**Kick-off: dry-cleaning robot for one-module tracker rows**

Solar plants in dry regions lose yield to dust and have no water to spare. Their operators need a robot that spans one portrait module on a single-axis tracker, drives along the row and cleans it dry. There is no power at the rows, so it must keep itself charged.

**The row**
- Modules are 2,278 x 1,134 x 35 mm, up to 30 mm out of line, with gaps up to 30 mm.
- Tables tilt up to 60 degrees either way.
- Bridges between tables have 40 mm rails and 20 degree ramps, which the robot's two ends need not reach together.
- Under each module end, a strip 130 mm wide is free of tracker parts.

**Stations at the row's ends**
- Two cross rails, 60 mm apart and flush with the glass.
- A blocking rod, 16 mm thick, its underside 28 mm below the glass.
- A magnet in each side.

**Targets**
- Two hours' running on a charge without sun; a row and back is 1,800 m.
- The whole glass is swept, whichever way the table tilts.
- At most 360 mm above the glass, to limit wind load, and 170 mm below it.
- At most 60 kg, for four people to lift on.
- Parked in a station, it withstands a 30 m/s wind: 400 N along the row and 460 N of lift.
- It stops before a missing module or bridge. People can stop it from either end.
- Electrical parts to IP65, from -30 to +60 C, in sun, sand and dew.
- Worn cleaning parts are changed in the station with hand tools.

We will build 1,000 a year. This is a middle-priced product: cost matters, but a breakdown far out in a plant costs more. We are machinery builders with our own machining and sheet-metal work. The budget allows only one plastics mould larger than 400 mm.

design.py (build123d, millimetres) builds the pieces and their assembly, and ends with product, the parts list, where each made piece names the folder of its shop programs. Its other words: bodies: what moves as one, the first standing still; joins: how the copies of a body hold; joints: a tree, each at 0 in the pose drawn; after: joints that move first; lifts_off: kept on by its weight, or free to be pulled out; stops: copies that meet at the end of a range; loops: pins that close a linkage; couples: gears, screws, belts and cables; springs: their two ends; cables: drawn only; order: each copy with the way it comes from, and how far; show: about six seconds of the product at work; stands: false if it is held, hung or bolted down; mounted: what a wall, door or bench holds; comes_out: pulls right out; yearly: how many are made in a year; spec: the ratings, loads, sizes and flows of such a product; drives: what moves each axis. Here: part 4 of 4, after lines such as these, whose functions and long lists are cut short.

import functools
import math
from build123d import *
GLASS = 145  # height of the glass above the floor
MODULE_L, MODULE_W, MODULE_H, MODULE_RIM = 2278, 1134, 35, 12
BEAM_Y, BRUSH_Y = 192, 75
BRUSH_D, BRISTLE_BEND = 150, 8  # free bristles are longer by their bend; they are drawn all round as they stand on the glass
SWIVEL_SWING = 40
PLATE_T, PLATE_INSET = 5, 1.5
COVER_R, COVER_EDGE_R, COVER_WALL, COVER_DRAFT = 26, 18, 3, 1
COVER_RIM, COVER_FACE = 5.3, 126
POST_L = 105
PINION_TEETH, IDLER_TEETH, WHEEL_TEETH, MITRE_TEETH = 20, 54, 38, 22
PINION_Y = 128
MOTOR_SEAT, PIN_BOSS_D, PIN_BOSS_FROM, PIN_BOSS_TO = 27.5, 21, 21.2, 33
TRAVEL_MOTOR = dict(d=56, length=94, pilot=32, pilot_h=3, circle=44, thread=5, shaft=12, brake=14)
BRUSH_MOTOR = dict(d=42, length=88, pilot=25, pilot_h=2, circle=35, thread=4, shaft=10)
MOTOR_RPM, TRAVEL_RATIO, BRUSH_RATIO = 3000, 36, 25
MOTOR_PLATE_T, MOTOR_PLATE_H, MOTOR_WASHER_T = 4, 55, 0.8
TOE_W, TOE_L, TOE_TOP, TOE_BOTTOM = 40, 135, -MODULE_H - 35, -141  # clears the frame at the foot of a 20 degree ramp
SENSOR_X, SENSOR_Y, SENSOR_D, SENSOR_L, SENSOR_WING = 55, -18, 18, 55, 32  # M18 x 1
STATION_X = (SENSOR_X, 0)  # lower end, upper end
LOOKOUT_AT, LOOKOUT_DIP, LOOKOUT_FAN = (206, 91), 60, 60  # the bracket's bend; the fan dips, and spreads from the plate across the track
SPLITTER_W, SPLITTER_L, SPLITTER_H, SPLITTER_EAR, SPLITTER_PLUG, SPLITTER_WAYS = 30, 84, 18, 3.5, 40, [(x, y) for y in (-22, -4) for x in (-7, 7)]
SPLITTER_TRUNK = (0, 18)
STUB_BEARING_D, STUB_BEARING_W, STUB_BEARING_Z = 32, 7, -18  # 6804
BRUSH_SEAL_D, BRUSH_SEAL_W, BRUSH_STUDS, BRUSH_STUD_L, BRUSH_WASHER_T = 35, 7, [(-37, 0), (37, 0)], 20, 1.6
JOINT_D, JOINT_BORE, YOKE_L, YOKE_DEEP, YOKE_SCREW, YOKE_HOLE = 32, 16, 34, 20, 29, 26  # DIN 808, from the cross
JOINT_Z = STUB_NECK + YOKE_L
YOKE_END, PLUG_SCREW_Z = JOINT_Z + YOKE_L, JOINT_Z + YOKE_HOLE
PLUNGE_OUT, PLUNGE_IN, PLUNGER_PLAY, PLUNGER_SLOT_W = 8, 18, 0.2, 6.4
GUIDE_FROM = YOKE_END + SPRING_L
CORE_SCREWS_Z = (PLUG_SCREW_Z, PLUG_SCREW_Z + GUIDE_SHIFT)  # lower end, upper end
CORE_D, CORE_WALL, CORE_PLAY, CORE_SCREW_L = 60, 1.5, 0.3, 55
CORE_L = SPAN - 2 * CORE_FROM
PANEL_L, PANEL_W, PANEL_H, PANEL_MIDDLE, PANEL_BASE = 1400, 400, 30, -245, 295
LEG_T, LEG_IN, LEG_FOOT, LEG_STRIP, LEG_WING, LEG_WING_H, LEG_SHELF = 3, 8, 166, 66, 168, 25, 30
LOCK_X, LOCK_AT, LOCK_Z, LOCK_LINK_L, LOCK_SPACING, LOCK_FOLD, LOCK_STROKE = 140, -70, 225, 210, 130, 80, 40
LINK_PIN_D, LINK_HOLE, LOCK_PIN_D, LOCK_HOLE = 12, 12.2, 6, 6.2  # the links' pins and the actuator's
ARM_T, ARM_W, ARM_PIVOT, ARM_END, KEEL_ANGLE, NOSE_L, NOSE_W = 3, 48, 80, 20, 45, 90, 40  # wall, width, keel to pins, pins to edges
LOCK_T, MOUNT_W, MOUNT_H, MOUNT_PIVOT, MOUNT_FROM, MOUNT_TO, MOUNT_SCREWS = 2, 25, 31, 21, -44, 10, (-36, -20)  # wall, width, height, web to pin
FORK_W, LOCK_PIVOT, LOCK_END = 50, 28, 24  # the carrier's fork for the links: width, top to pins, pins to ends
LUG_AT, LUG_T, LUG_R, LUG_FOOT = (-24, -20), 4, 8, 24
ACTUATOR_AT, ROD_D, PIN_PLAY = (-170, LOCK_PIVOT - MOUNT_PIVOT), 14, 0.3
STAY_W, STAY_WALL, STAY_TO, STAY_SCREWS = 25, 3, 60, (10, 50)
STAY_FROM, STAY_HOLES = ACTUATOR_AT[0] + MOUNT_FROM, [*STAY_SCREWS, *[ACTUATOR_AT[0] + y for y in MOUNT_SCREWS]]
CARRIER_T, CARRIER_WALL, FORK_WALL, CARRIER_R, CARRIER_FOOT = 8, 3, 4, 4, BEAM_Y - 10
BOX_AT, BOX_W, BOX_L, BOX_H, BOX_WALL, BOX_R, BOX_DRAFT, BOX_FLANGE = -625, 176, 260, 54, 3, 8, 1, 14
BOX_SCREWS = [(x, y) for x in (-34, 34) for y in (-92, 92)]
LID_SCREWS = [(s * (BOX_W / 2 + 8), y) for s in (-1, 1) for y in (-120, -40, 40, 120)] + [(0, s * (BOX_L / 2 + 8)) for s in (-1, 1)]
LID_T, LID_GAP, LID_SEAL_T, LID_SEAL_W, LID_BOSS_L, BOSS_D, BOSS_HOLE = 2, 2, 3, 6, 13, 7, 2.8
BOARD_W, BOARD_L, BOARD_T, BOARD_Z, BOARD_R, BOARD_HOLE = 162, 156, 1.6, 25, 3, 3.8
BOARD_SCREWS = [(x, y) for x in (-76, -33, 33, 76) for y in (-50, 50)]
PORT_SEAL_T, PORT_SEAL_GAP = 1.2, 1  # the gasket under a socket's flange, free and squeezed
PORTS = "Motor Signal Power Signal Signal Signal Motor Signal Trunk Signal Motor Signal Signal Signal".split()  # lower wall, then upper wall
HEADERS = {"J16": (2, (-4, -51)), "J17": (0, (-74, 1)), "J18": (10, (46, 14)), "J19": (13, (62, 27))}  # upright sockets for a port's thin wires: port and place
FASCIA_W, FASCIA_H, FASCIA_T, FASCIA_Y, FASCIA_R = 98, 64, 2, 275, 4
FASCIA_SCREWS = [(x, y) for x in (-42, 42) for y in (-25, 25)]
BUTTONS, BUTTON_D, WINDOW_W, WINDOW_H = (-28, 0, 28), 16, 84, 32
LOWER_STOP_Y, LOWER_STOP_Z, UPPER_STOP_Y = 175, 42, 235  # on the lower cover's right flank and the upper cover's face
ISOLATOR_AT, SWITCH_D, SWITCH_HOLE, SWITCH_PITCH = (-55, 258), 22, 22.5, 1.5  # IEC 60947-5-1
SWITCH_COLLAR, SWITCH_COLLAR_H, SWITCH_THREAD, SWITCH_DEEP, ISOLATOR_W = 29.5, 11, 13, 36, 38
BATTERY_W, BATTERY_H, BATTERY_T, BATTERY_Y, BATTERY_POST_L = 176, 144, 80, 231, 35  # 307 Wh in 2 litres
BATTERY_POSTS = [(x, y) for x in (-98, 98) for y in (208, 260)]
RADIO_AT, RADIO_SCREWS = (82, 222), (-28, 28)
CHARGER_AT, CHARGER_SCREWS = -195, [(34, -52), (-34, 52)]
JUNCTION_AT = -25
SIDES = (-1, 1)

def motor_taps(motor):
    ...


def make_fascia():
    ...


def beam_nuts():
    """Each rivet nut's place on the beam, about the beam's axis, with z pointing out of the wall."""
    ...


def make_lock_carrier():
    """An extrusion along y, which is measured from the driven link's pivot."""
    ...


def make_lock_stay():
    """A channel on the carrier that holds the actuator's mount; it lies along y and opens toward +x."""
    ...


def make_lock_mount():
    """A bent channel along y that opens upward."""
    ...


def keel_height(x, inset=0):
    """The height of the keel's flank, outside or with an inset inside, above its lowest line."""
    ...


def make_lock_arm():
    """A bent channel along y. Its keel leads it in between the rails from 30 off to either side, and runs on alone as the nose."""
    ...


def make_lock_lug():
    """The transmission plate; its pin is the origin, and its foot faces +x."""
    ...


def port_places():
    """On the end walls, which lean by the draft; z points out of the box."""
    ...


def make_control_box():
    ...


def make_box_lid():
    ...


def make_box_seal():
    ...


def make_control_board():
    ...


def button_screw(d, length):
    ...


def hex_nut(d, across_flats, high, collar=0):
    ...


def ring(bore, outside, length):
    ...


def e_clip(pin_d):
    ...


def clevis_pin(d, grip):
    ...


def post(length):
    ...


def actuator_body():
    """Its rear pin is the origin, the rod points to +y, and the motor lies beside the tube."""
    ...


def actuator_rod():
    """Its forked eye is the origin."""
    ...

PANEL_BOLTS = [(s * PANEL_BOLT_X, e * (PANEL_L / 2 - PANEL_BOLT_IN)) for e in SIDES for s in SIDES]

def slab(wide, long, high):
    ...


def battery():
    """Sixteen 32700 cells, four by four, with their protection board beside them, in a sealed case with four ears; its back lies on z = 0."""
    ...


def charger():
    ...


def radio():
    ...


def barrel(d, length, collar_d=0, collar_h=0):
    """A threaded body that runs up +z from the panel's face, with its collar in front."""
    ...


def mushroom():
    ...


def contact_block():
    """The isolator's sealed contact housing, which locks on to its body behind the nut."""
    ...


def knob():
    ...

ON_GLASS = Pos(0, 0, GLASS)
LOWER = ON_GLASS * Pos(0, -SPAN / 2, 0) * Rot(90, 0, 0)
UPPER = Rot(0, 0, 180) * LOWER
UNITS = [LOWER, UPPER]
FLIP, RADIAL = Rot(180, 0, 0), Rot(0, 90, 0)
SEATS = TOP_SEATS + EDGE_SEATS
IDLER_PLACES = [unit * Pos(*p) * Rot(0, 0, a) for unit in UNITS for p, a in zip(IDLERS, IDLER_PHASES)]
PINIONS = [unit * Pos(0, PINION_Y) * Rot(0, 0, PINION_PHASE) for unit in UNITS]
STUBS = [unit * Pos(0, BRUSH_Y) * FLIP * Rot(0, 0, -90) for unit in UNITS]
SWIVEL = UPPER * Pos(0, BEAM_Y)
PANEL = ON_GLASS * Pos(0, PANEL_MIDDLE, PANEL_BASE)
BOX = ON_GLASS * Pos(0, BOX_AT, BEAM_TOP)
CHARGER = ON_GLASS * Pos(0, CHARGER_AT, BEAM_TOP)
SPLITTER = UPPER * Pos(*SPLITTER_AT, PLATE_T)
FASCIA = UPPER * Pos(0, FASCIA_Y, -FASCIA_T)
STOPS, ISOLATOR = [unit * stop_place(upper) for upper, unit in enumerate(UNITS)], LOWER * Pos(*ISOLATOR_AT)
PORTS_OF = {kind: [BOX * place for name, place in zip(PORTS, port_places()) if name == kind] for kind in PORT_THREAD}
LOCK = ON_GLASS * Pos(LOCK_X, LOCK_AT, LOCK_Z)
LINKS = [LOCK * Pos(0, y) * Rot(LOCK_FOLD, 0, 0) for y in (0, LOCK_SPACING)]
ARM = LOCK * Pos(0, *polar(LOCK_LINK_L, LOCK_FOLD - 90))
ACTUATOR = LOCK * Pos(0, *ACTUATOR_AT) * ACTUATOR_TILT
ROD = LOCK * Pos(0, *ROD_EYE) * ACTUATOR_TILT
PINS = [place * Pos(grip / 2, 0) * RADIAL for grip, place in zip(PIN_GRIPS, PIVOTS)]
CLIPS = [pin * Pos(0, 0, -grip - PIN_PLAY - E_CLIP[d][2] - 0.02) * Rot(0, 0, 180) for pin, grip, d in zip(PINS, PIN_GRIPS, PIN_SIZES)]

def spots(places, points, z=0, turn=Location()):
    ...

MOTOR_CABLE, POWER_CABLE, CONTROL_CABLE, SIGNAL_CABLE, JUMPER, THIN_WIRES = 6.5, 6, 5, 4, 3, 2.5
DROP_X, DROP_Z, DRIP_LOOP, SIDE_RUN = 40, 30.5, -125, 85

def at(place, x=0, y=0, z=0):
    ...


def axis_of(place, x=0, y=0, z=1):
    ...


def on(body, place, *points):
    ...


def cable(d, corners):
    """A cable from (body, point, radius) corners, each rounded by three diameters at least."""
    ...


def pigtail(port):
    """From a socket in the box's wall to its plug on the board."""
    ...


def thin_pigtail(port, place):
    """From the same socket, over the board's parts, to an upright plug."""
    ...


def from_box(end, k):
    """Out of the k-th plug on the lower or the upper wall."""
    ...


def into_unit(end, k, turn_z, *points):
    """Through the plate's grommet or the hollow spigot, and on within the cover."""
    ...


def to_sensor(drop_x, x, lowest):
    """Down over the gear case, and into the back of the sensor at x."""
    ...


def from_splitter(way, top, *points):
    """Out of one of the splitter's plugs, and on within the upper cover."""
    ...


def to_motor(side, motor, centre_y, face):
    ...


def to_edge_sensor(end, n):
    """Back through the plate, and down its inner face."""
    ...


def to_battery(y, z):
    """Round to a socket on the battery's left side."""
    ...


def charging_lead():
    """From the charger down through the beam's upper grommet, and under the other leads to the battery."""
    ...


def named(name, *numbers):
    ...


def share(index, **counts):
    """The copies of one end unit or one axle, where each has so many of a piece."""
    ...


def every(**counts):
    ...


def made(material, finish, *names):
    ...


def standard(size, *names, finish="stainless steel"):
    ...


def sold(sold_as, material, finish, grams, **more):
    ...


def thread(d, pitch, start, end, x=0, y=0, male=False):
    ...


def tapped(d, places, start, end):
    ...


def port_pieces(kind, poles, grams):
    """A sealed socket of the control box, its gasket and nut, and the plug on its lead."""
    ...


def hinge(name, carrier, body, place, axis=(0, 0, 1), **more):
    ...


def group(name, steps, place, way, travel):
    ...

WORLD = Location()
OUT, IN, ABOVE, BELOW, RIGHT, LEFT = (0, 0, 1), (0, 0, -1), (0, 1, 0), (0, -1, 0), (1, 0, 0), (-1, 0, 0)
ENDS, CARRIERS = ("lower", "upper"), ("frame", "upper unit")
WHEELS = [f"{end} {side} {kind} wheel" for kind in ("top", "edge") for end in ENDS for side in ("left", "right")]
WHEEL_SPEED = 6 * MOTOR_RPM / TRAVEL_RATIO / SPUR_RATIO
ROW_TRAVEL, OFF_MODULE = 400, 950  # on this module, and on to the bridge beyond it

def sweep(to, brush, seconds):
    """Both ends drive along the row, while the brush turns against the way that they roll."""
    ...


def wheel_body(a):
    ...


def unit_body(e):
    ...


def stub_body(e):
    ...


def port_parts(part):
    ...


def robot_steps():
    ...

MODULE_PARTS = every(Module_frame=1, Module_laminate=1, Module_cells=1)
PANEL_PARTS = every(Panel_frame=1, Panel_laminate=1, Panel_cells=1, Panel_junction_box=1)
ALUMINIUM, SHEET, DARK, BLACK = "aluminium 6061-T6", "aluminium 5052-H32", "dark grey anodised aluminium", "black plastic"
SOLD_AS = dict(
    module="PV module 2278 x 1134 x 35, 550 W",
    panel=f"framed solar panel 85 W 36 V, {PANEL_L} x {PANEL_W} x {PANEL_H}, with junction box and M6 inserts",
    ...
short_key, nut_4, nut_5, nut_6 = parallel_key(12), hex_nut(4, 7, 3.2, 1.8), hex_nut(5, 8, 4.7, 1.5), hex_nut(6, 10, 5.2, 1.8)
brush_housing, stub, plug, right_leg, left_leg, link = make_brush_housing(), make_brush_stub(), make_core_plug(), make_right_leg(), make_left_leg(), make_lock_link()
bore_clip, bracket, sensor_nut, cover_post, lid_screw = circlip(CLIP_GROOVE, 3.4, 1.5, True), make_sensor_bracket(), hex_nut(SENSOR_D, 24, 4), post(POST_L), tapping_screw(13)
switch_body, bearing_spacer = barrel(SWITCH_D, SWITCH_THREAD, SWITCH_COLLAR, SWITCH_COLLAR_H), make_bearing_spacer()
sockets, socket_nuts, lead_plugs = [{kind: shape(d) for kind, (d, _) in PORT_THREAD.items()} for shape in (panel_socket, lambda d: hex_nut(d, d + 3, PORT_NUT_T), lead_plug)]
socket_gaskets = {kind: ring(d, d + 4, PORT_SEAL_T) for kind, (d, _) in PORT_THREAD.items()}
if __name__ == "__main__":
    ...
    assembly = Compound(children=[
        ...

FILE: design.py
        PANEL * Pos(0, JUNCTION_AT - PANEL_MIDDLE, PANEL_H - 23) * slab(70, 50, 18),  # Panel junction box-1
        *[p * button_screw(6, 12) for p in spots([PANEL], PANEL_BOLTS, -LEG_T, FLIP)],  # Panel bolt
        ON_GLASS * Pos(0, LOCK_AT) * make_lock_carrier(),  # Lock carrier-1
        LOCK * Pos(0, 0, LOCK_PIVOT) * Rot(0, -90, 0) * make_lock_stay(),  # Lock stay-1
        LOCK * Pos(0, ACTUATOR_AT[0], LOCK_PIVOT) * Rot(0, 180, 0) * make_lock_mount(),  # Lock mount-1
        *[LOCK * Pos(0, y, LOCK_PIVOT - (CARRIER_T if y in STAY_SCREWS else LOCK_T)) * FLIP * button_screw(5, 20) for y in STAY_HOLES],  # Lock screw
        *[LOCK * Pos(0, y, LOCK_PIVOT + STAY_WALL) * nut_5 for y in STAY_HOLES],  # Lock nut
        *[p * link for p in LINKS],  # Lock link
        LINKS[0] * Plane.YZ.location * Pos(*LUG_AT, -LUG_T / 2) * make_lock_lug(),  # Lock lug-1
        ARM * Pos(0, 0, -ARM_PIVOT) * make_lock_arm(),  # Lock arm-1
        ACTUATOR * actuator_body(),  # Lock actuator-1
        ROD * actuator_rod(),  # Lock actuator rod-1
        *[p * clevis_pin(LINK_PIN_D, FORK_W + PIN_PLAY) for p in PINS[:2]],  # Bar pin
        *[p * clevis_pin(LINK_PIN_D, ARM_W + PIN_PLAY) for p in PINS[2:4]],  # Lock pin
        PINS[4] * clevis_pin(LOCK_PIN_D, MOUNT_W + PIN_PLAY),  # Mount pin-1
        PINS[5] * clevis_pin(LOCK_PIN_D, ROD_D + PIN_PLAY),  # Rod pin-1
        *[p * e_clip(LINK_PIN_D) for p in CLIPS[:4]],  # Link clip
        *[p * e_clip(LOCK_PIN_D) for p in CLIPS[4:]],  # Pin clip
        BOX * make_control_box(),  # Control box-1
        *[p * ring(6.4, 14, 1.5) for p in spots([BOX], BOX_SCREWS, BOX_WALL)],  # Sealing washer
        *[p * button_screw(6, 16) for p in spots([BOX], BOX_SCREWS, BOX_WALL + 1.5)],  # Box screw
        *[p * sockets["Motor"] for p in PORTS_OF["Motor"]],  # Motor socket
        *[p * Pos(0, 0, -BOX_WALL - PORT_SEAL_T) * socket_gaskets["Motor"] for p in PORTS_OF["Motor"]],  # Motor socket gasket
        *[p * socket_nuts["Motor"] for p in PORTS_OF["Motor"]],  # Motor socket nut
        *[p * lead_plugs["Motor"] for p in PORTS_OF["Motor"]],  # Motor plug
        *[p * sockets["Power"] for p in PORTS_OF["Power"]],  # Power socket
        *[p * Pos(0, 0, -BOX_WALL - PORT_SEAL_T) * socket_gaskets["Power"] for p in PORTS_OF["Power"]],  # Power socket gasket
        *[p * socket_nuts["Power"] for p in PORTS_OF["Power"]],  # Power socket nut
        *[p * lead_plugs["Power"] for p in PORTS_OF["Power"]],  # Power plug
        *[p * sockets["Signal"] for p in PORTS_OF["Signal"]],  # Signal socket
        *[p * Pos(0, 0, -BOX_WALL - PORT_SEAL_T) * socket_gaskets["Signal"] for p in PORTS_OF["Signal"]],  # Signal socket gasket
        *[p * socket_nuts["Signal"] for p in PORTS_OF["Signal"]],  # Signal socket nut
        *[p * lead_plugs["Signal"] for p in PORTS_OF["Signal"]],  # Signal plug
        *[p * sockets["Trunk"] for p in PORTS_OF["Trunk"]],  # Trunk socket
        *[p * Pos(0, 0, -BOX_WALL - PORT_SEAL_T) * socket_gaskets["Trunk"] for p in PORTS_OF["Trunk"]],  # Trunk socket gasket
        *[p * socket_nuts["Trunk"] for p in PORTS_OF["Trunk"]],  # Trunk socket nut
        *[p * lead_plugs["Trunk"] for p in PORTS_OF["Trunk"]],  # Trunk plug
        BOX * Pos(0, 0, BOARD_Z) * make_control_board(),  # Control board-1
        *[p * lid_screw for p in spots([BOX], BOARD_SCREWS, BOARD_Z + BOARD_T)],  # Board screw
        BOX * Pos(0, 0, BOX_H) * make_box_seal(),  # Box seal-1
        BOX * Pos(0, 0, BOX_H + LID_GAP) * make_box_lid(),  # Box lid-1
        *[p * lid_screw for p in spots([BOX], LID_SCREWS, BOX_H + LID_GAP + LID_T)],  # Lid screw
        CHARGER * charger(),  # Charger-1
        *[p * button_screw(6, 16) for p in spots([CHARGER], CHARGER_SCREWS, 3)],  # Charger screw
        *[p * post(BATTERY_POST_L) for p in spots([LOWER], BATTERY_POSTS, PLATE_T)],  # Battery post
        LOWER * Pos(0, BATTERY_Y, PLATE_T + BATTERY_POST_L) * battery(),  # Battery-1
        *[p * button_screw(5, 12) for p in spots([LOWER], BATTERY_POSTS, PLATE_T + BATTERY_POST_L + 3)],  # Battery screw
        *[p * switch_body for p in STOPS],  # Stop button
        *[p * Pos(0, 0, -SWITCH_COLLAR_H) * FLIP * mushroom() for p in STOPS],  # Stop button head
        *[p * Pos(0, 0, SWITCH_THREAD) * barrel(SWITCH_D - 2, SWITCH_DEEP - SWITCH_THREAD) for p in STOPS],  # Stop button contacts
        ISOLATOR * switch_body,  # Isolator-1
        ISOLATOR * Pos(0, 0, -SWITCH_COLLAR_H) * FLIP * knob(),  # Isolator knob-1
        ISOLATOR * Pos(0, 0, SWITCH_THREAD) * contact_block(),  # Isolator contacts-1
        *[p * Pos(0, 0, wall) * hex_nut(SWITCH_D, 26, 5) for p, wall in zip([*STOPS, ISOLATOR], (COVER_WALL, COVER_WALL, PLATE_T))],  # Switch nut
        FASCIA * make_fascia(),  # Fascia-1
        *[p * button_screw(4, 14) for p in spots([FASCIA], FASCIA_SCREWS, 0, FLIP)],  # Fascia screw
        *[p * nut_4 for p in spots([FASCIA], FASCIA_SCREWS, FASCIA_T + PLATE_T)],  # Fascia nut
        *[FASCIA * Pos(x, 0) * barrel(BUTTON_D, 26, 18, 2) for x in BUTTONS],  # Push button
        *[FASCIA * Pos(x, 0, FASCIA_T) * hex_nut(BUTTON_D, 19, 6) for x in BUTTONS],  # Button nut
        UPPER * Pos(*RADIO_AT, PLATE_T) * radio(),  # Radio-1
        *[p * button_screw(4, 12) for p in spots([UPPER * Pos(*RADIO_AT)], [(0, y) for y in RADIO_SCREWS], 0, FLIP)],  # Radio screw
    ])

product = {
    "name": "Solar panel cleaning robot",
    "yearly": 1000,
    "pieces": {
        **made(SHEET, DARK, "Lower plate", "Upper plate", "Fascia", "Box lid"),
        **made(SHEET, "aluminium", "Retaining disc", "Lower cheek", "Upper cheek", "Right leg", "Left leg", "Lock arm", "Motor plate", "Blanking cap"),
        **made("ASA", "white plastic", "Cover", "Upper cover"),
        **made("ASA", "dark grey plastic", "Control box"),
        **made("aluminium A380", "aluminium", "Gear case", "Wheel housing"),
        **made("card", "card", "Case gasket"),
        **made("foam", "black rubber", "Box seal"),
        **made("case-hardening steel 16MnCr5", "steel", "Pinion", "Idler", "Wheel gear", "Mitre gear"),
        **made("stainless steel 303", "stainless steel", "Wheel shaft", "Spacer", "Brush stub", "Swivel spigot", "Swivel collar", "Plunger"),
        **made("stainless steel 304", "stainless steel", "Hook strap", "Hook toe", "Lock mount", "Lock link", "Lock lug", "Sensor bracket", "Plunger spring"),
        **made("alloy steel 42CrMo4", "steel", "Idler pin"),
        **made("PA6-GF30", "dark grey plastic", "Wheel hub"),
        **made("rubber EPDM", "black rubber", "Tyre"),
        **made("aluminium 6063-T6", "aluminium", "Beam", "Brush core", "Lock stay"),
        **made(ALUMINIUM, "aluminium", "Beam head", "Hub sleeve", "Bearing spacer", "Brush housing", "Core plug", "Lock carrier"),
        **made("acetal (POM)", BLACK, "Guide bush"),
        **made(ALUMINIUM, DARK, "Swivel housing"),
        **made("FR4", "green plastic", "Control board"),
        # Screws without a lock nut go in with threadlocker, and the gear case's flanges, pins and through threads with sealant; neither is listed
        **standard("ISO7380 M3x8", "Bracket screw", "Splitter screw"),
        **standard("ISO7380 M3x10", "Sensor screw"),
        **standard("ISO7380 M4x12", "Radio screw", "Pad screw"),
        **standard("ISO7380 M4x14", "Fascia screw"),
        **standard("ISO7380 M5x12", "Cover screw", "Battery screw"),
        **standard("ISO7380 M5x14", "Case screw", "Edge housing screw"),
        **standard("ISO7380 M5x16", "Post screw"),
        **standard("ISO7380 M5x20", "Lock screw"),
        **standard("ISO7380 M6x12", "Gear screw", "Bonding screw", "Panel bolt"),
        **standard("ISO7380 M6x30", "Wheel screw"),
        **standard("ISO7380 M6x16", "Cheek screw", "Beam screw", "Leg screw", "Carrier screw", "Box screw", "Charger screw"),
        **standard("ISO7380 M6x20", "Hook bolt"),
        **standard("ISO10642 M4x12", "Brush motor screw"),
        **standard("ISO10642 M5x12", "Travel motor screw", "Top housing screw"),
        **standard("ISO10642 M5x14", "Swivel screw"),
        **standard("ISO10642 M5x25", "Tie screw"),
        **standard("ISO10642 M6x16", "Head screw"),
        **standard("ISO4026 M6x8", "Yoke set screw"),
        **standard("ISO4762 M6x20", "Plunger screw"),
        **standard(f"ISO4762 M6x{CORE_SCREW_L}", "Core screw"),
        **standard(f"STUD M6x{BRUSH_STUD_L}", "Brush stud"),
        **standard("TAPPING 3.5x13", "Board screw", "Lid screw"),
        **standard("ISO10511 M4", "Fascia nut"),
        **standard("ISO7040 M5", "Lock nut"),
        **standard("ISO7040 M6", "Hook nut", "Brush nut"),
        **standard("ISO7089 M4", "Pad washer"),
        **standard("ISO7089 M6", "Brush washer"),
        **standard("ISO2338 8x20", "Stop pin"),
        **standard("DIN6799 5", "Pin clip"),
        **standard("DIN6799 9", "Link clip"),
        # The ball bearings are sealed and greased for life (2RS); each is drawn as its two rings
        **standard("BEARING 6202", "Wheel bearing outer", "Wheel bearing inner", finish="steel"),
        **standard("BEARING 6804", "Brush bearing outer", "Brush bearing inner", finish="steel"),
        "Gear washer": sold("heavy washer DIN 6340 6.4 x 17 x 3, hardened", "steel C45", "blackened steel", 4.6),
        "Wheel washer": sold("heavy washer DIN 7349 6.4 x 17 x 3, stainless", "stainless steel 304", "stainless steel", 4.6),
        **{name: sold(f"parallel key DIN6885 A {size}, steel C45", "steel C45", "steel", grams) for name, size, grams in (
            ("Pinion key", "4 x 4 x 10", 1.1), ("Mitre key", "5 x 5 x 12", 2.1), ("Gear key", "5 x 5 x 12", 2.1))},
        "Wheel key": sold("parallel key DIN6885 A 5 x 5 x 25, stainless", "stainless steel 316", "stainless steel", 4.7),
        **{name: sold(size, "spring steel", "blackened steel", grams, flexible=True) for name, size, grams in (
            ("Pinion circlip", "shaft circlip DIN 471 12 x 1, groove 11.5 x 1.1", 0.5), ("Stub circlip", "shaft snap ring without lugs SW 20 x 1.2, groove 19.2 x 1.3", 1),
            ("Swivel circlip", "shaft circlip DIN 471 40 x 1.75, groove 37.5 x 1.85", 6), ("Housing circlip", "bore circlip DIN 472 35 x 1.5, groove 37 x 1.6", 3.5),
            ("Brush housing circlip", "bore snap ring without lugs SB 32 x 1.5, groove 33 x 1.6", 2.4))},
        "Shaft seal": sold("rotary shaft seal 20 x 30 x 7, type AS with dust lip, nbr", "rubber NBR", "black rubber", 6),
        "Brush seal": sold("rotary shaft seal 20 x 35 x 7, type AS with dust lip, nbr", "rubber NBR", "black rubber", 8),
        "Joint boot": sold("bellows boot for a 32 mm universal joint, packed with grease", "rubber CR", "black rubber", 8),
        "Idler bush": sold("flanged sintered bronze bush 12 x 16 x 12, flange 20 x 2, bore H7 as fitted", "sintered bronze", "bronze", 8.5),
        "Swivel bush": sold("flanged plain bush 40 x 44 x 20, flange 52, plastic", "acetal (POM)", "grey plastic", 9),
        "Drive pin": sold("slotted spring pin ISO 8752 4 x 18", "spring steel", "blackened steel", 1.1),
        "Bar pin": sold("clevis pin 12 x 54 with groove, stainless", "stainless steel 303", "stainless steel", 54),
        "Lock pin": sold("clevis pin 12 x 52 with groove, stainless", "stainless steel 303", "stainless steel", 52),
        "Mount pin": sold("clevis pin 6 x 28 with groove, stainless", "stainless steel 303", "stainless steel", 7.5),
        "Rod pin": sold("clevis pin 6 x 17 with groove, stainless", "stainless steel 303", "stainless steel", 5),
        "Rivet nut": sold("stainless blind rivet nut M6 with flat head, as set in 2 mm", "stainless steel 304", "stainless steel", 3.5, threads=[thread(6, 1, -3.5, -10)]),
        "Beam grommet": sold("rubber grommet for a 35 mm hole, 35 x 28, 2 mm panel", "rubber EPDM", "black rubber", 4),
        "Plate grommet": sold("split multi-cable sealing grommet for a 35 mm hole, 8 leads, 5 mm panel, IP65", "rubber EPDM", "black rubber", 8),
        "Sensor grommet": sold("split rubber grommet for a 12 mm hole, 3 mm lead, 5 mm panel", "rubber EPDM", "black rubber", 1.5),
        "Sealing washer": sold("nylon sealing washer 6.4 x 14 x 1.5", "PA6", "white plastic", 0.2),
        **port_pieces("Motor", "hybrid, 3 poles of 8 A and 7 of 1 A", 24),
        **port_pieces("Power", "L-coded, 4 poles of 16 A", 16),
        **port_pieces("Signal", "A-coded, 5 poles of 4 A", 12),
        **port_pieces("Trunk", "A-coded, 8 poles of 2 A", 12),
        "Cover post": sold("hexagon standoff M5 x 105, tapped both ends, aluminium", ALUMINIUM, "aluminium", 14.5, threads=[thread(5, 0.8, 0, 12), thread(5, 0.8, POST_L, POST_L - 12)]),
        "Battery post": sold("hexagon standoff M5 x 35, tapped both ends, aluminium", ALUMINIUM, "aluminium", 4,
                             threads=[thread(5, 0.8, 0, 12), thread(5, 0.8, BATTERY_POST_L, BATTERY_POST_L - 12)]),
        "Travel motor": sold(SOLD_AS["travel"], "steel C45", "black paint", 1280, threads=tapped(5, motor_taps(TRAVEL_MOTOR), 0, 10)),
        "Travel motor shaft": sold(SOLD_AS["travel"], "alloy steel 42CrMo4", "steel", 25),
        "Brush motor": sold(SOLD_AS["brush"], "steel C45", "black paint", 680, threads=tapped(4, motor_taps(BRUSH_MOTOR), 0, 10)),
        "Brush motor shaft": sold(SOLD_AS["brush"], "alloy steel 42CrMo4", "steel", 15),
        "Shaft yoke": sold(SOLD_AS["joint"], "stainless steel 304", "stainless steel", 130,
                           threads=[{"male": False, "d": 6, "pitch": 1, "from": [-JOINT_D / 2, 0, YOKE_SCREW], "to": [-JOINT_BORE / 2, 0, YOKE_SCREW]}]),
        "Joint cross": sold(SOLD_AS["joint"], "stainless steel 420", "stainless steel", 45),
        "Roller yoke": sold(SOLD_AS["joint"], "stainless steel 304", "stainless steel", 130),
        "Bristle coil": sold(f"coiled strip brush {CORE_D} x {BRUSH_D + 2 * BRISTLE_BEND} x {CORE_L}, nylon filament 0.2 in a steel backing", "PA6", "black rubber", 1780),
        "Lock actuator": sold(SOLD_AS["actuator"], ALUMINIUM, "aluminium", 520),
        "Lock actuator rod": sold(SOLD_AS["actuator"], "stainless steel 304", "stainless steel", 70),
        "Panel frame": sold(SOLD_AS["panel"], "aluminium 6063-T6", "aluminium", 1500, threads=tapped(6, PANEL_BOLTS, 0, 11)),
        "Panel laminate": sold(SOLD_AS["panel"], "glass", "white paint", 4500),
        "Panel cells": sold(SOLD_AS["panel"], "glass", "#14224a paint", 220),
        "Panel junction box": sold(SOLD_AS["panel"], "PC", BLACK, 80),
        "Module frame": sold(SOLD_AS["module"], "aluminium 6063-T6", "aluminium", 3300, prop=True),
        "Module laminate": sold(SOLD_AS["module"], "glass", "white paint", 23000, prop=True),
        "Module cells": sold(SOLD_AS["module"], "glass", "#26335c paint", 1000, prop=True),
        "Battery": sold("LiFePO4 battery pack 8S2P 25.6 V 12 Ah with thermistor and a protection board that bars charging below 0 C, fused load and charging sockets, sealed IP67", "ABS", BLACK, 2800),
        "Charger": sold("MPPT solar charge controller 24 V 5 A for LiFePO4, potted, IP67", ALUMINIUM, "black paint", 380),
        "Radio": sold("LoRa radio and GNSS receiver with aerial, RS-485, 24 V 1 W, sealed case with M12 socket, IP67", "ABS", BLACK, 90, threads=tapped(4, [(0, y) for y in RADIO_SCREWS], 0, 9)),
        "Edge sensor": sold(f"miniature time-of-flight sensor 25 x 16 x 8, fan of 8 zones over {LOOKOUT_FAN} deg, 20 to 400 mm, switches on any zone, 24 V PNP, lead with M8 plug, IP67", "ASA", BLACK, 10),
        "Splitter": sold("passive sensor distribution box, 4 x M8 to one M12 of 8 poles, 24 V 2 A, potted, IP67", "PA6", BLACK, 60),
        "Station sensor": sold("magnetic field sensor M18 x 1, 120 mm on its magnet, 24 V PNP, IP67", "brass C360", "nickel", 55, threads=[thread(SENSOR_D, 1, 0, SENSOR_L, male=True)]),
        "Range sensor": sold("infrared range sensor M18 x 1, 24 V, 10 to 120 mm, 0-10 V, IP67", "brass C360", "nickel", 55, threads=[thread(SENSOR_D, 1, 0, SENSOR_L, male=True)]),
        "Sensor nut": sold("panel nut M18 x 1", "brass C360", "nickel", 8, threads=[thread(SENSOR_D, 1, 0, 4)]),
        "Stop button": sold(SOLD_AS["stop"], "PA6", "yellow plastic", 14, threads=[thread(SWITCH_D, SWITCH_PITCH, 0, SWITCH_THREAD, male=True)]),
        "Stop button head": sold(SOLD_AS["stop"], "PA6", "red plastic", 9),
        "Stop button contacts": sold(SOLD_AS["stop"], "PA6", "grey plastic", 17),
        "Isolator": sold(SOLD_AS["isolator"], "PA6", BLACK, 14, threads=[thread(SWITCH_D, SWITCH_PITCH, 0, SWITCH_THREAD, male=True)]),
        "Isolator knob": sold(SOLD_AS["isolator"], "PA6", BLACK, 7),
        "Isolator contacts": sold(SOLD_AS["isolator"], "PA6", "grey plastic", 32),
        "Switch nut": sold("panel nut M22 x 1.5", "PA6", BLACK, 1.2, threads=[thread(SWITCH_D, SWITCH_PITCH, 0, 5)]),
        "Push button": sold("panel push button 16 mm, momentary, flush, 3 A, potted leads, IP67 front and rear", "stainless steel 304", "stainless steel", 14, threads=[thread(BUTTON_D, 1, 0, 26, male=True)]),
        "Button nut": sold("panel nut M16 x 1", "brass C360", "nickel", 5, threads=[thread(BUTTON_D, 1, 0, 6)]),
    },
    "bodies": {
        "module": MODULE_PARTS,
        "frame": unit_body(0) + PANEL_PARTS + share(2, Post_screw=4) + port_parts("socket") + port_parts("socket gasket") + port_parts("socket nut") + port_parts("plug") + every(
            Lower_plate=1, Cover=1, Motor_plate=1, Brush_motor_screw=4,
            Beam=1, Rivet_nut=len(beam_nuts()), Beam_grommet=2, Plate_grommet=1, Beam_head=2, Head_screw=4, Lower_cheek=2, Upper_cheek=2, Cheek_screw=8, Beam_screw=8,
            Leg_screw=12, Carrier_screw=6, Bonding_screw=1, Swivel_spigot=1, Swivel_collar=1, Swivel_circlip=1, Stop_pin=1, Brush_motor=1, Right_leg=2, Left_leg=2, Panel_bolt=4, Lock_carrier=1,
            Lock_stay=1, Lock_mount=1, Lock_screw=4, Lock_nut=4, Bar_pin=2, Link_clip=2, Mount_pin=1, Pin_clip=1, Control_box=1, Sealing_washer=4, Box_screw=4, Control_board=1, Board_screw=8,
            Box_seal=1, Box_lid=1, Lid_screw=10, Charger=1, Charger_screw=2, Battery_post=4, Battery=1, Battery_screw=4, Isolator=1, Isolator_knob=1, Isolator_contacts=1) + named("Switch nut", 3),
        "upper unit": unit_body(1) + every(Upper_plate=1, Upper_cover=1, Range_sensor=2, Swivel_housing=1, Swivel_bush=2, Swivel_screw=3, Blanking_cap=1, Fascia=1, Fascia_screw=4, Fascia_nut=4,
                                           Push_button=3, Button_nut=3, Radio=1, Radio_screw=2, Splitter=1, Splitter_screw=2) + share(1, Sensor_nut=4),
        **{name: wheel_body(a) for a, name in enumerate(WHEELS)},
        **{f"{end} pinion": share(e, Pinion=1, Travel_motor_shaft=1, Pinion_key=1, Pinion_circlip=1) for e, end in enumerate(ENDS)},
        **{f"idler {k + 1}": share(k, Idler=1, Idler_bush=1) for k in range(4)},
        "lower stub": stub_body(0) + every(Brush_motor_shaft=1, Drive_pin=1),
        "lower cross": named("Joint cross", 1),
        "roller": every(Brush_core=1, Bristle_coil=1, Core_plug=2, Core_screw=2, Roller_yoke=1, Joint_boot=1, Guide_bush=1, Plunger_spring=1),
        "plunger": every(Plunger=1, Plunger_screw=1) + share(1, Roller_yoke=1, Joint_boot=1),
        "upper stub": stub_body(1),
        "upper cross": named("Joint cross", 2),
        "lock actuator": every(Lock_actuator=1),
        "lock rod": every(Lock_actuator_rod=1, Rod_pin=1) + named("Pin clip", 2),
        "driven link": every(Lock_link=1, Lock_lug=1),
        "second link": named("Lock link", 2),
        "lock arm": every(Lock_arm=1, Lock_pin=2) + named("Link clip", 3, 4),
    },
    # Seals, bushes, clinch studs and spring pins are sold oversize, and are drawn at the size of their seats
    # The wheel housings are warmed to 80 C, so that the bearings drop in and are then held by shrinking; that is listed as a press
    "joins": [
        *[[f"Wheel bearing inner-{n + 1}", f"Wheel shaft-{n // 2 + 1}", "press"] for n in range(16)],
        *[[f"Shaft seal-{n}", f"Wheel housing-{n}", "press"] for n in range(1, 9)],
        *[[f"Wheel hub-{n}", f"Hub sleeve-{n}", "overmould"] for n in range(1, 9)],
        *[[f"Tyre-{n}", f"Wheel hub-{n}", "overmould"] for n in range(1, 9)],
        *[[f"Idler pin-{n + 1}", f"Gear case-{n // 2 + 1}", "press"] for n in range(4)],
        *[[f"Idler bush-{n}", f"Idler-{n}", "press"] for n in range(1, 5)],
        *[[f"Brush bearing inner-{n + 1}", f"Brush stub-{n // 2 + 1}", "press"] for n in range(4)],
        *[[copy, "Beam-1", "crimp"] for copy in every(Rivet_nut=len(beam_nuts()))],
        *[[copy, "Swivel housing-1", "press"] for copy in every(Swivel_bush=2)],
        ["Core plug-1", "Roller yoke-1", "glue"],  # retaining compound; the core screw carries the torque
        ["Guide bush-1", "Core plug-2", "press"],
        *[[f"Joint boot-{n}", f"Roller yoke-{n}", "press"] for n in (1, 2)],
        *[[f"Brush seal-{n}", f"Brush housing-{n}", "press"] for n in (1, 2)],
        *[[f"Brush stud-{n + 1}", f"{ENDS[n // 2].title()} plate-1", "press"] for n in range(4)],
        *[[f"Case gasket-{n}", f"Gear case-{n}", "glue"] for n in (1, 2)],
        ["Plate grommet-1", "Lower plate-1", "press"],
        ["Swivel spigot-1", "Beam head-2", "press"],
        ["Stop pin-1", "Beam head-2", "press"],
        ["Drive pin-1", "Brush motor shaft-1", "press"],
        *[[f"Pinion circlip-{n}", f"Travel motor shaft-{n}", "snap"] for n in (1, 2)],
        *[[f"Wheel bearing outer-{n + 1}", f"Wheel housing-{n // 2 + 1}", "press"] for n in range(16)],
        *[[copy, "Panel laminate-1", "glue"] for copy in every(Panel_cells=1, Panel_junction_box=1)],
        ["Box seal-1", "Control box-1", "glue"],
        ["Lock lug-1", "Lock link-1", "weld"],
    ],
    "joints": [
        # The robot rolls on its eight wheels and leaves the module at its ends; lifted by 35
        {"name": "travel", "type": "slide", "on": "module", "moves": "frame", "at": [0, 0, GLASS], "axis": [1, 0, 0], "range": [-OFF_MODULE, OFF_MODULE], "lifts_off": True, "comes_out": True},
        # The swivel is always free; on a module the wheels hold it straight, and it turns on the bridge beyond
        hinge("swivel", "frame", "upper unit", SWIVEL, range=[-SWIVEL_SWING, SWIVEL_SWING], after={"travel": OFF_MODULE}, holds_by="load"),
        *[hinge(name, CARRIERS[a // 2 % 2], name, SEATS[a], (0, 0, (1, -1)[a // 2] if a < 4 else -1)) for a, name in enumerate(WHEELS)],
        *[hinge(f"{end} pinion", CARRIERS[e], f"{end} pinion", PINIONS[e], (0, 0, SIDES[e])) for e, end in enumerate(ENDS)],
        *[hinge(f"idler {k + 1}", CARRIERS[k // 2], f"idler {k + 1}", IDLER_PLACES[k], (0, 0, SIDES[k // 2])) for k in range(4)],
        hinge("brush", "frame", "lower stub", STUBS[0]),
        hinge("lower joint tilt", "lower stub", "lower cross", STUBS[0] * Pos(0, 0, JOINT_Z), RIGHT, range=[-3, 3]),
        hinge("lower joint lean", "lower cross", "roller", STUBS[0] * Pos(0, 0, JOINT_Z), ABOVE, range=[-3, 3]),
        {"name": "plunge", "type": "slide", "on": "roller", "moves": "plunger", "at": at(STUBS[1], z=CORE_SCREWS_Z[1]), "axis": axis_of(STUBS[1]), "range": [-PLUNGE_OUT, PLUNGE_IN]},
        hinge("upper joint lean", "plunger", "upper cross", STUBS[1] * Pos(0, 0, JOINT_Z), ABOVE, range=[-3, 3]),
        hinge("upper joint tilt", "upper cross", "upper stub", STUBS[1] * Pos(0, 0, JOINT_Z), RIGHT, range=[-3, 3]),
        hinge("actuator swing", "frame", "lock actuator", ACTUATOR, RIGHT, range=[-10, 10]),
        # The controller lowers the lock only while both station sensors find their magnets, and lets the brakes go so that the keel can centre the robot
        {"name": "lock", "type": "slide", "on": "lock actuator", "moves": "lock rod", "at": at(ROD), "axis": axis_of(ROD, *ABOVE), "range": [-LOCK_STROKE, 0], "after": {"travel": OFF_MODULE}},
        hinge("driven link", "frame", "driven link", LINKS[0], RIGHT, range=[-LOCK_FOLD - 2, 0]),
        hinge("second link", "frame", "second link", LINKS[1], RIGHT, range=[-LOCK_FOLD - 2, 0]),
        hinge("lock arm", "driven link", "lock arm", ARM, RIGHT, range=[0, LOCK_FOLD + 2]),
    ],
    "stops": [{"joint": "swivel", "at": s * SWIVEL_SWING, "between": ["Swivel housing-1", "Stop pin-1"]} for s in SIDES],
    "springs": [{"copy": "Plunger spring-1", "from": ["plunger", at(STUBS[1], z=YOKE_END)], "to": ["roller", at(STUBS[1], z=GUIDE_FROM)]}],
    "loops": [
        *[{"between": ["upper stub", "upper unit"], "at": at(STUBS[1], z=STUB_BEARING_Z + k * STUB_BEARING_W), "axis": axis_of(STUBS[1])} for k in (0.5, 1.5)],
        {"between": ["lock rod", "driven link"], "at": at(ROD), "axis": RIGHT},
        {"between": ["lock arm", "second link"], "at": at(ARM, y=LOCK_SPACING), "axis": RIGHT},
    ],
    "couples": [
        *[couple for e, end in enumerate(ENDS) for couple in (
            {"follows": f"idler {2 * e + 1}", "drive": WHEELS[2 * e], "ratio": -WHEEL_TEETH / IDLER_TEETH, "between": share(2 * e, Idler=1, Wheel_gear=1)},
            {"follows": f"{end} pinion", "drive": f"idler {2 * e + 1}", "ratio": -IDLER_TEETH / PINION_TEETH, "between": share(e, Pinion=1) + share(2 * e, Idler=1)},
            {"follows": f"idler {2 * e + 2}", "drive": f"{end} pinion", "ratio": -PINION_TEETH / IDLER_TEETH, "between": share(2 * e + 1, Idler=1) + share(e, Pinion=1)},
            {"follows": WHEELS[2 * e + 1], "drive": f"idler {2 * e + 2}", "ratio": -IDLER_TEETH / WHEEL_TEETH, "between": share(2 * e + 1, Wheel_gear=1, Idler=1)})],
        *[{"follows": WHEELS[a + 4], "drive": WHEELS[a], "ratio": -SIDES[a // 2], "between": named("Mitre gear", a + 5, a + 1)} for a in range(4)],
    ],
    # 60 W at 3000 rpm is 0.19 N m: 10 N m at the wheels through 36 x 1.9 at 78 %, or 320 N from both ends; 3.9 N m at the brush through 25 at 81 %.
    # Without power each travel brake holds 0.3 x 68.4 = 20 N m; a 20 degree ramp asks 5.2 N m of an end, and 400 N of wind 12.5.
    "drives": [
        *[{"joint": WHEELS[2 * e], "by": share(e, Travel_motor=1, Travel_motor_shaft=1), "rated": 10, "peak": 20, "speed": WHEEL_SPEED, "brake": True} for e in (0, 1)],
        {"joint": "brush", "by": every(Brush_motor=1, Brush_motor_shaft=1), "rated": 3, "peak": 6, "speed": 6 * MOTOR_RPM / BRUSH_RATIO},
        {"joint": "lock", "by": every(Lock_actuator=1, Lock_actuator_rod=1), "rated": 400, "peak": 500, "speed": 10, "brake": True},
    ],

    # Rails: the panel (36 V, 2.4 A) feeds the charger, whose lead goes straight to the battery's charging socket. The battery (25.6 V, 12 Ah) is the board's only source:
    #   it reaches J1 through the isolator and feeds the battery rail behind the 15 A fuse, so the isolator makes board and drives dead while the charger keeps its battery.
    #   Relays K1 and K2, in series, make the motor rail (8 A rated, 15 A peak, with a clamp of its own); a converter makes 5 V, 0.5 A for the logic and the Hall sensors.
    # Stop: both buttons (J9, J2) lie in series in the 24 V that feeds both relays' coils, the precharge and the two brakes (0.2 A each); either cuts all drives and lets the brakes close.
    # Start: each relay is tried alone, and the rail must stay dead, or the other has welded. Then 47 ohm charge its 660 uF (0.6 A at most), and the relays close on under 1 V.
    # Lower wall: edge sensors J6 and J7 and station sensor J8 (24 V inputs), lower travel motor J3 with its brake J17 and brush motor J4 (three half bridges each,
    #   6 A peak, with Hall inputs in the same cable), battery J1 with its thermistor J16, and the lower stop button.
    # Upper wall: upper travel motor J5 with its brake J18, the splitter J10 with two range sensors (0-10 V inputs) and two edge sensors, station sensor J11 (24 V inputs),
    #   radio J12 (RS-485), push buttons J13, the upper stop button, and lock actuator J14 (H bridge, 2 A peak) with its end switches J19.
    "cables": [
        *[cable(POWER_CABLE if kind in ("Motor", "Power") else SIGNAL_CABLE, pigtail(port)) for kind, port in zip(PORTS, port_places())],
        *[cable(THIN_WIRES, thin_pigtail(port, place)) for port, place in HEADERS.values()],
        cable(MOTOR_CABLE, into_unit(0, 0, 36, (-SIDE_RUN, 142, 36), *to_motor(-1, TRAVEL_MOTOR, PINION_Y, MOTOR_SEAT))),
        *[cable(JUMPER, into_unit(0, k, 19, (SIDES[n] * 100, 186, 19)) + to_edge_sensor(0, n)) for n, k in enumerate((1, 4))],
        cable(POWER_CABLE, into_unit(0, 2, 28) + on("frame", ISOLATOR, (0, -55, 28), (0, -ISOLATOR_W / 2, 28))),
        cable(SIGNAL_CABLE, into_unit(0, 3, DROP_Z, (DROP_X, 155, DROP_Z), *to_sensor(DROP_X, STATION_X[0], DRIP_LOOP))),
        cable(SIGNAL_CABLE, into_unit(0, 5, 30, (65, 196, 30), (70, 160, 30)) + on("frame", STOPS[0], (0, 0, SWITCH_DEEP + 24), (0, 0, SWITCH_DEEP))),
        cable(MOTOR_CABLE, into_unit(0, 6, 36, (65, 135, 36), *to_motor(1, BRUSH_MOTOR, BRUSH_Y, MOTOR_SEAT + MOTOR_PLATE_T))),
        cable(POWER_CABLE, on("frame", ISOLATOR, (-ISOLATOR_W / 2, -12, 28)) + to_battery(236, 28)),
        cable(CONTROL_CABLE, charging_lead()),
        cable(POWER_CABLE, on("frame", CHARGER, (0, 42, 16), (0, 70, 16)) + on("frame", PANEL * Pos(0, JUNCTION_AT - PANEL_MIDDLE), (0, -50, 16), (0, -25, 16))),
        cable(SIGNAL_CABLE, into_unit(1, 0, 60, (0, UPPER_STOP_Y, 60), (0, UPPER_STOP_Y, COVER_FACE - SWITCH_DEEP))),
        cable(CONTROL_CABLE, into_unit(1, 1, 100, (-40, 186, 100)) + on("upper unit", SPLITTER * Pos(*SPLITTER_TRUNK), (0, 0, 100 - PLATE_T), (0, 0, SPLITTER_PLUG))),
        cable(JUMPER, from_splitter(0, 58) + to_edge_sensor(1, 0)),
        cable(JUMPER, from_splitter(3, 58, (-50, 224, 58), (100, 224, 58), (100, 175, 58)) + to_edge_sensor(1, 1)),
        cable(SIGNAL_CABLE, from_splitter(1, 66, (-DROP_X, 165, 66), (-DROP_X, 120, DROP_Z), *to_sensor(-DROP_X, -SENSOR_X, -50))),
        cable(SIGNAL_CABLE, from_splitter(2, 90, (DROP_X + 8, 215, 90), (DROP_X + 8, 165, 64), (DROP_X, 120, DROP_Z), *to_sensor(DROP_X, SENSOR_X, -50))),
        cable(SIGNAL_CABLE, into_unit(1, 2, 68, (RADIO_AT[0], RADIO_AT[1] - 16, 68), (RADIO_AT[0], RADIO_AT[1] - 16, PLATE_T + 34))),
        cable(MOTOR_CABLE, into_unit(1, 3, 80, (-SIDE_RUN, 185, 80), *to_motor(-1, TRAVEL_MOTOR, PINION_Y, MOTOR_SEAT))),
        cable(SIGNAL_CABLE, into_unit(1, 4, 64, (DROP_X, 165, 64), (DROP_X, 100, 64), (SENSOR_X / 2, 30, DROP_Z), *to_sensor(SENSOR_X / 2, STATION_X[1], -60))),
        cable(CONTROL_CABLE, into_unit(1, 5, 70, (-15, UPPER_STOP_Y, 70), (0, FASCIA_Y - 3, 70), (0, FASCIA_Y - 3, 24))),
        *[cable(JUMPER, on("upper unit", FASCIA, (s * 4, 3, 26), (s * 4, 3, 42), (s * BUTTONS[-1], 3, 42), (s * BUTTONS[-1], 3, 26))) for s in SIDES],
        cable(CONTROL_CABLE, from_box(1, 6) + on("frame", LOCK, (27, ACTUATOR_AT[0] - 70, 20)) + on("lock actuator", ACTUATOR, (27, -25, 0), (27, 15, 0))),
    ],
    "order": [{"put": MODULE_PARTS}, *group("robot", robot_steps(), WORLD, RIGHT, MODULE_W / 2 + 280)],
    "show": [
        {"move": {"lock": -LOCK_STROKE / 3}, "seconds": 0.5},
        {"move": {"lock": 0, "brush": -200}, "seconds": 0.5},
        sweep(1, -1200, 1.5),
        sweep(-1, 800, 3),
        sweep(0, -200, 1.5),
    ],
    "stands": False,
    "mounted": MODULE_PARTS,
    # The loads are those of a 30 m/s wind: along the row on the lock, and lifting on the toes. The carrier takes its load where the lowered arm meets the rails.
    "spec": {"size": [None, None, None], "grams": 45000, "volts": 25.6, "watts": 120, "ip": 65, "run_hours": 2,
             "loads": [{"on": "Lock arm-1", "newtons": 400, "way": RIGHT, "at": at(ARM, z=-ARM_PIVOT)},
                       {"on": "Lock carrier-1", "newtons": 400, "way": RIGHT, "at": at(LOCK, z=-LOCK_LINK_L - ARM_PIVOT + keel_height(ARM_W / 2))},
                       *[{"on": f"Hook toe-{e + 1}", "newtons": 230, "way": IN, "at": at(unit, y=TOE_TOP, z=-TOE_L / 2)} for e, unit in enumerate(UNITS)]]},
}
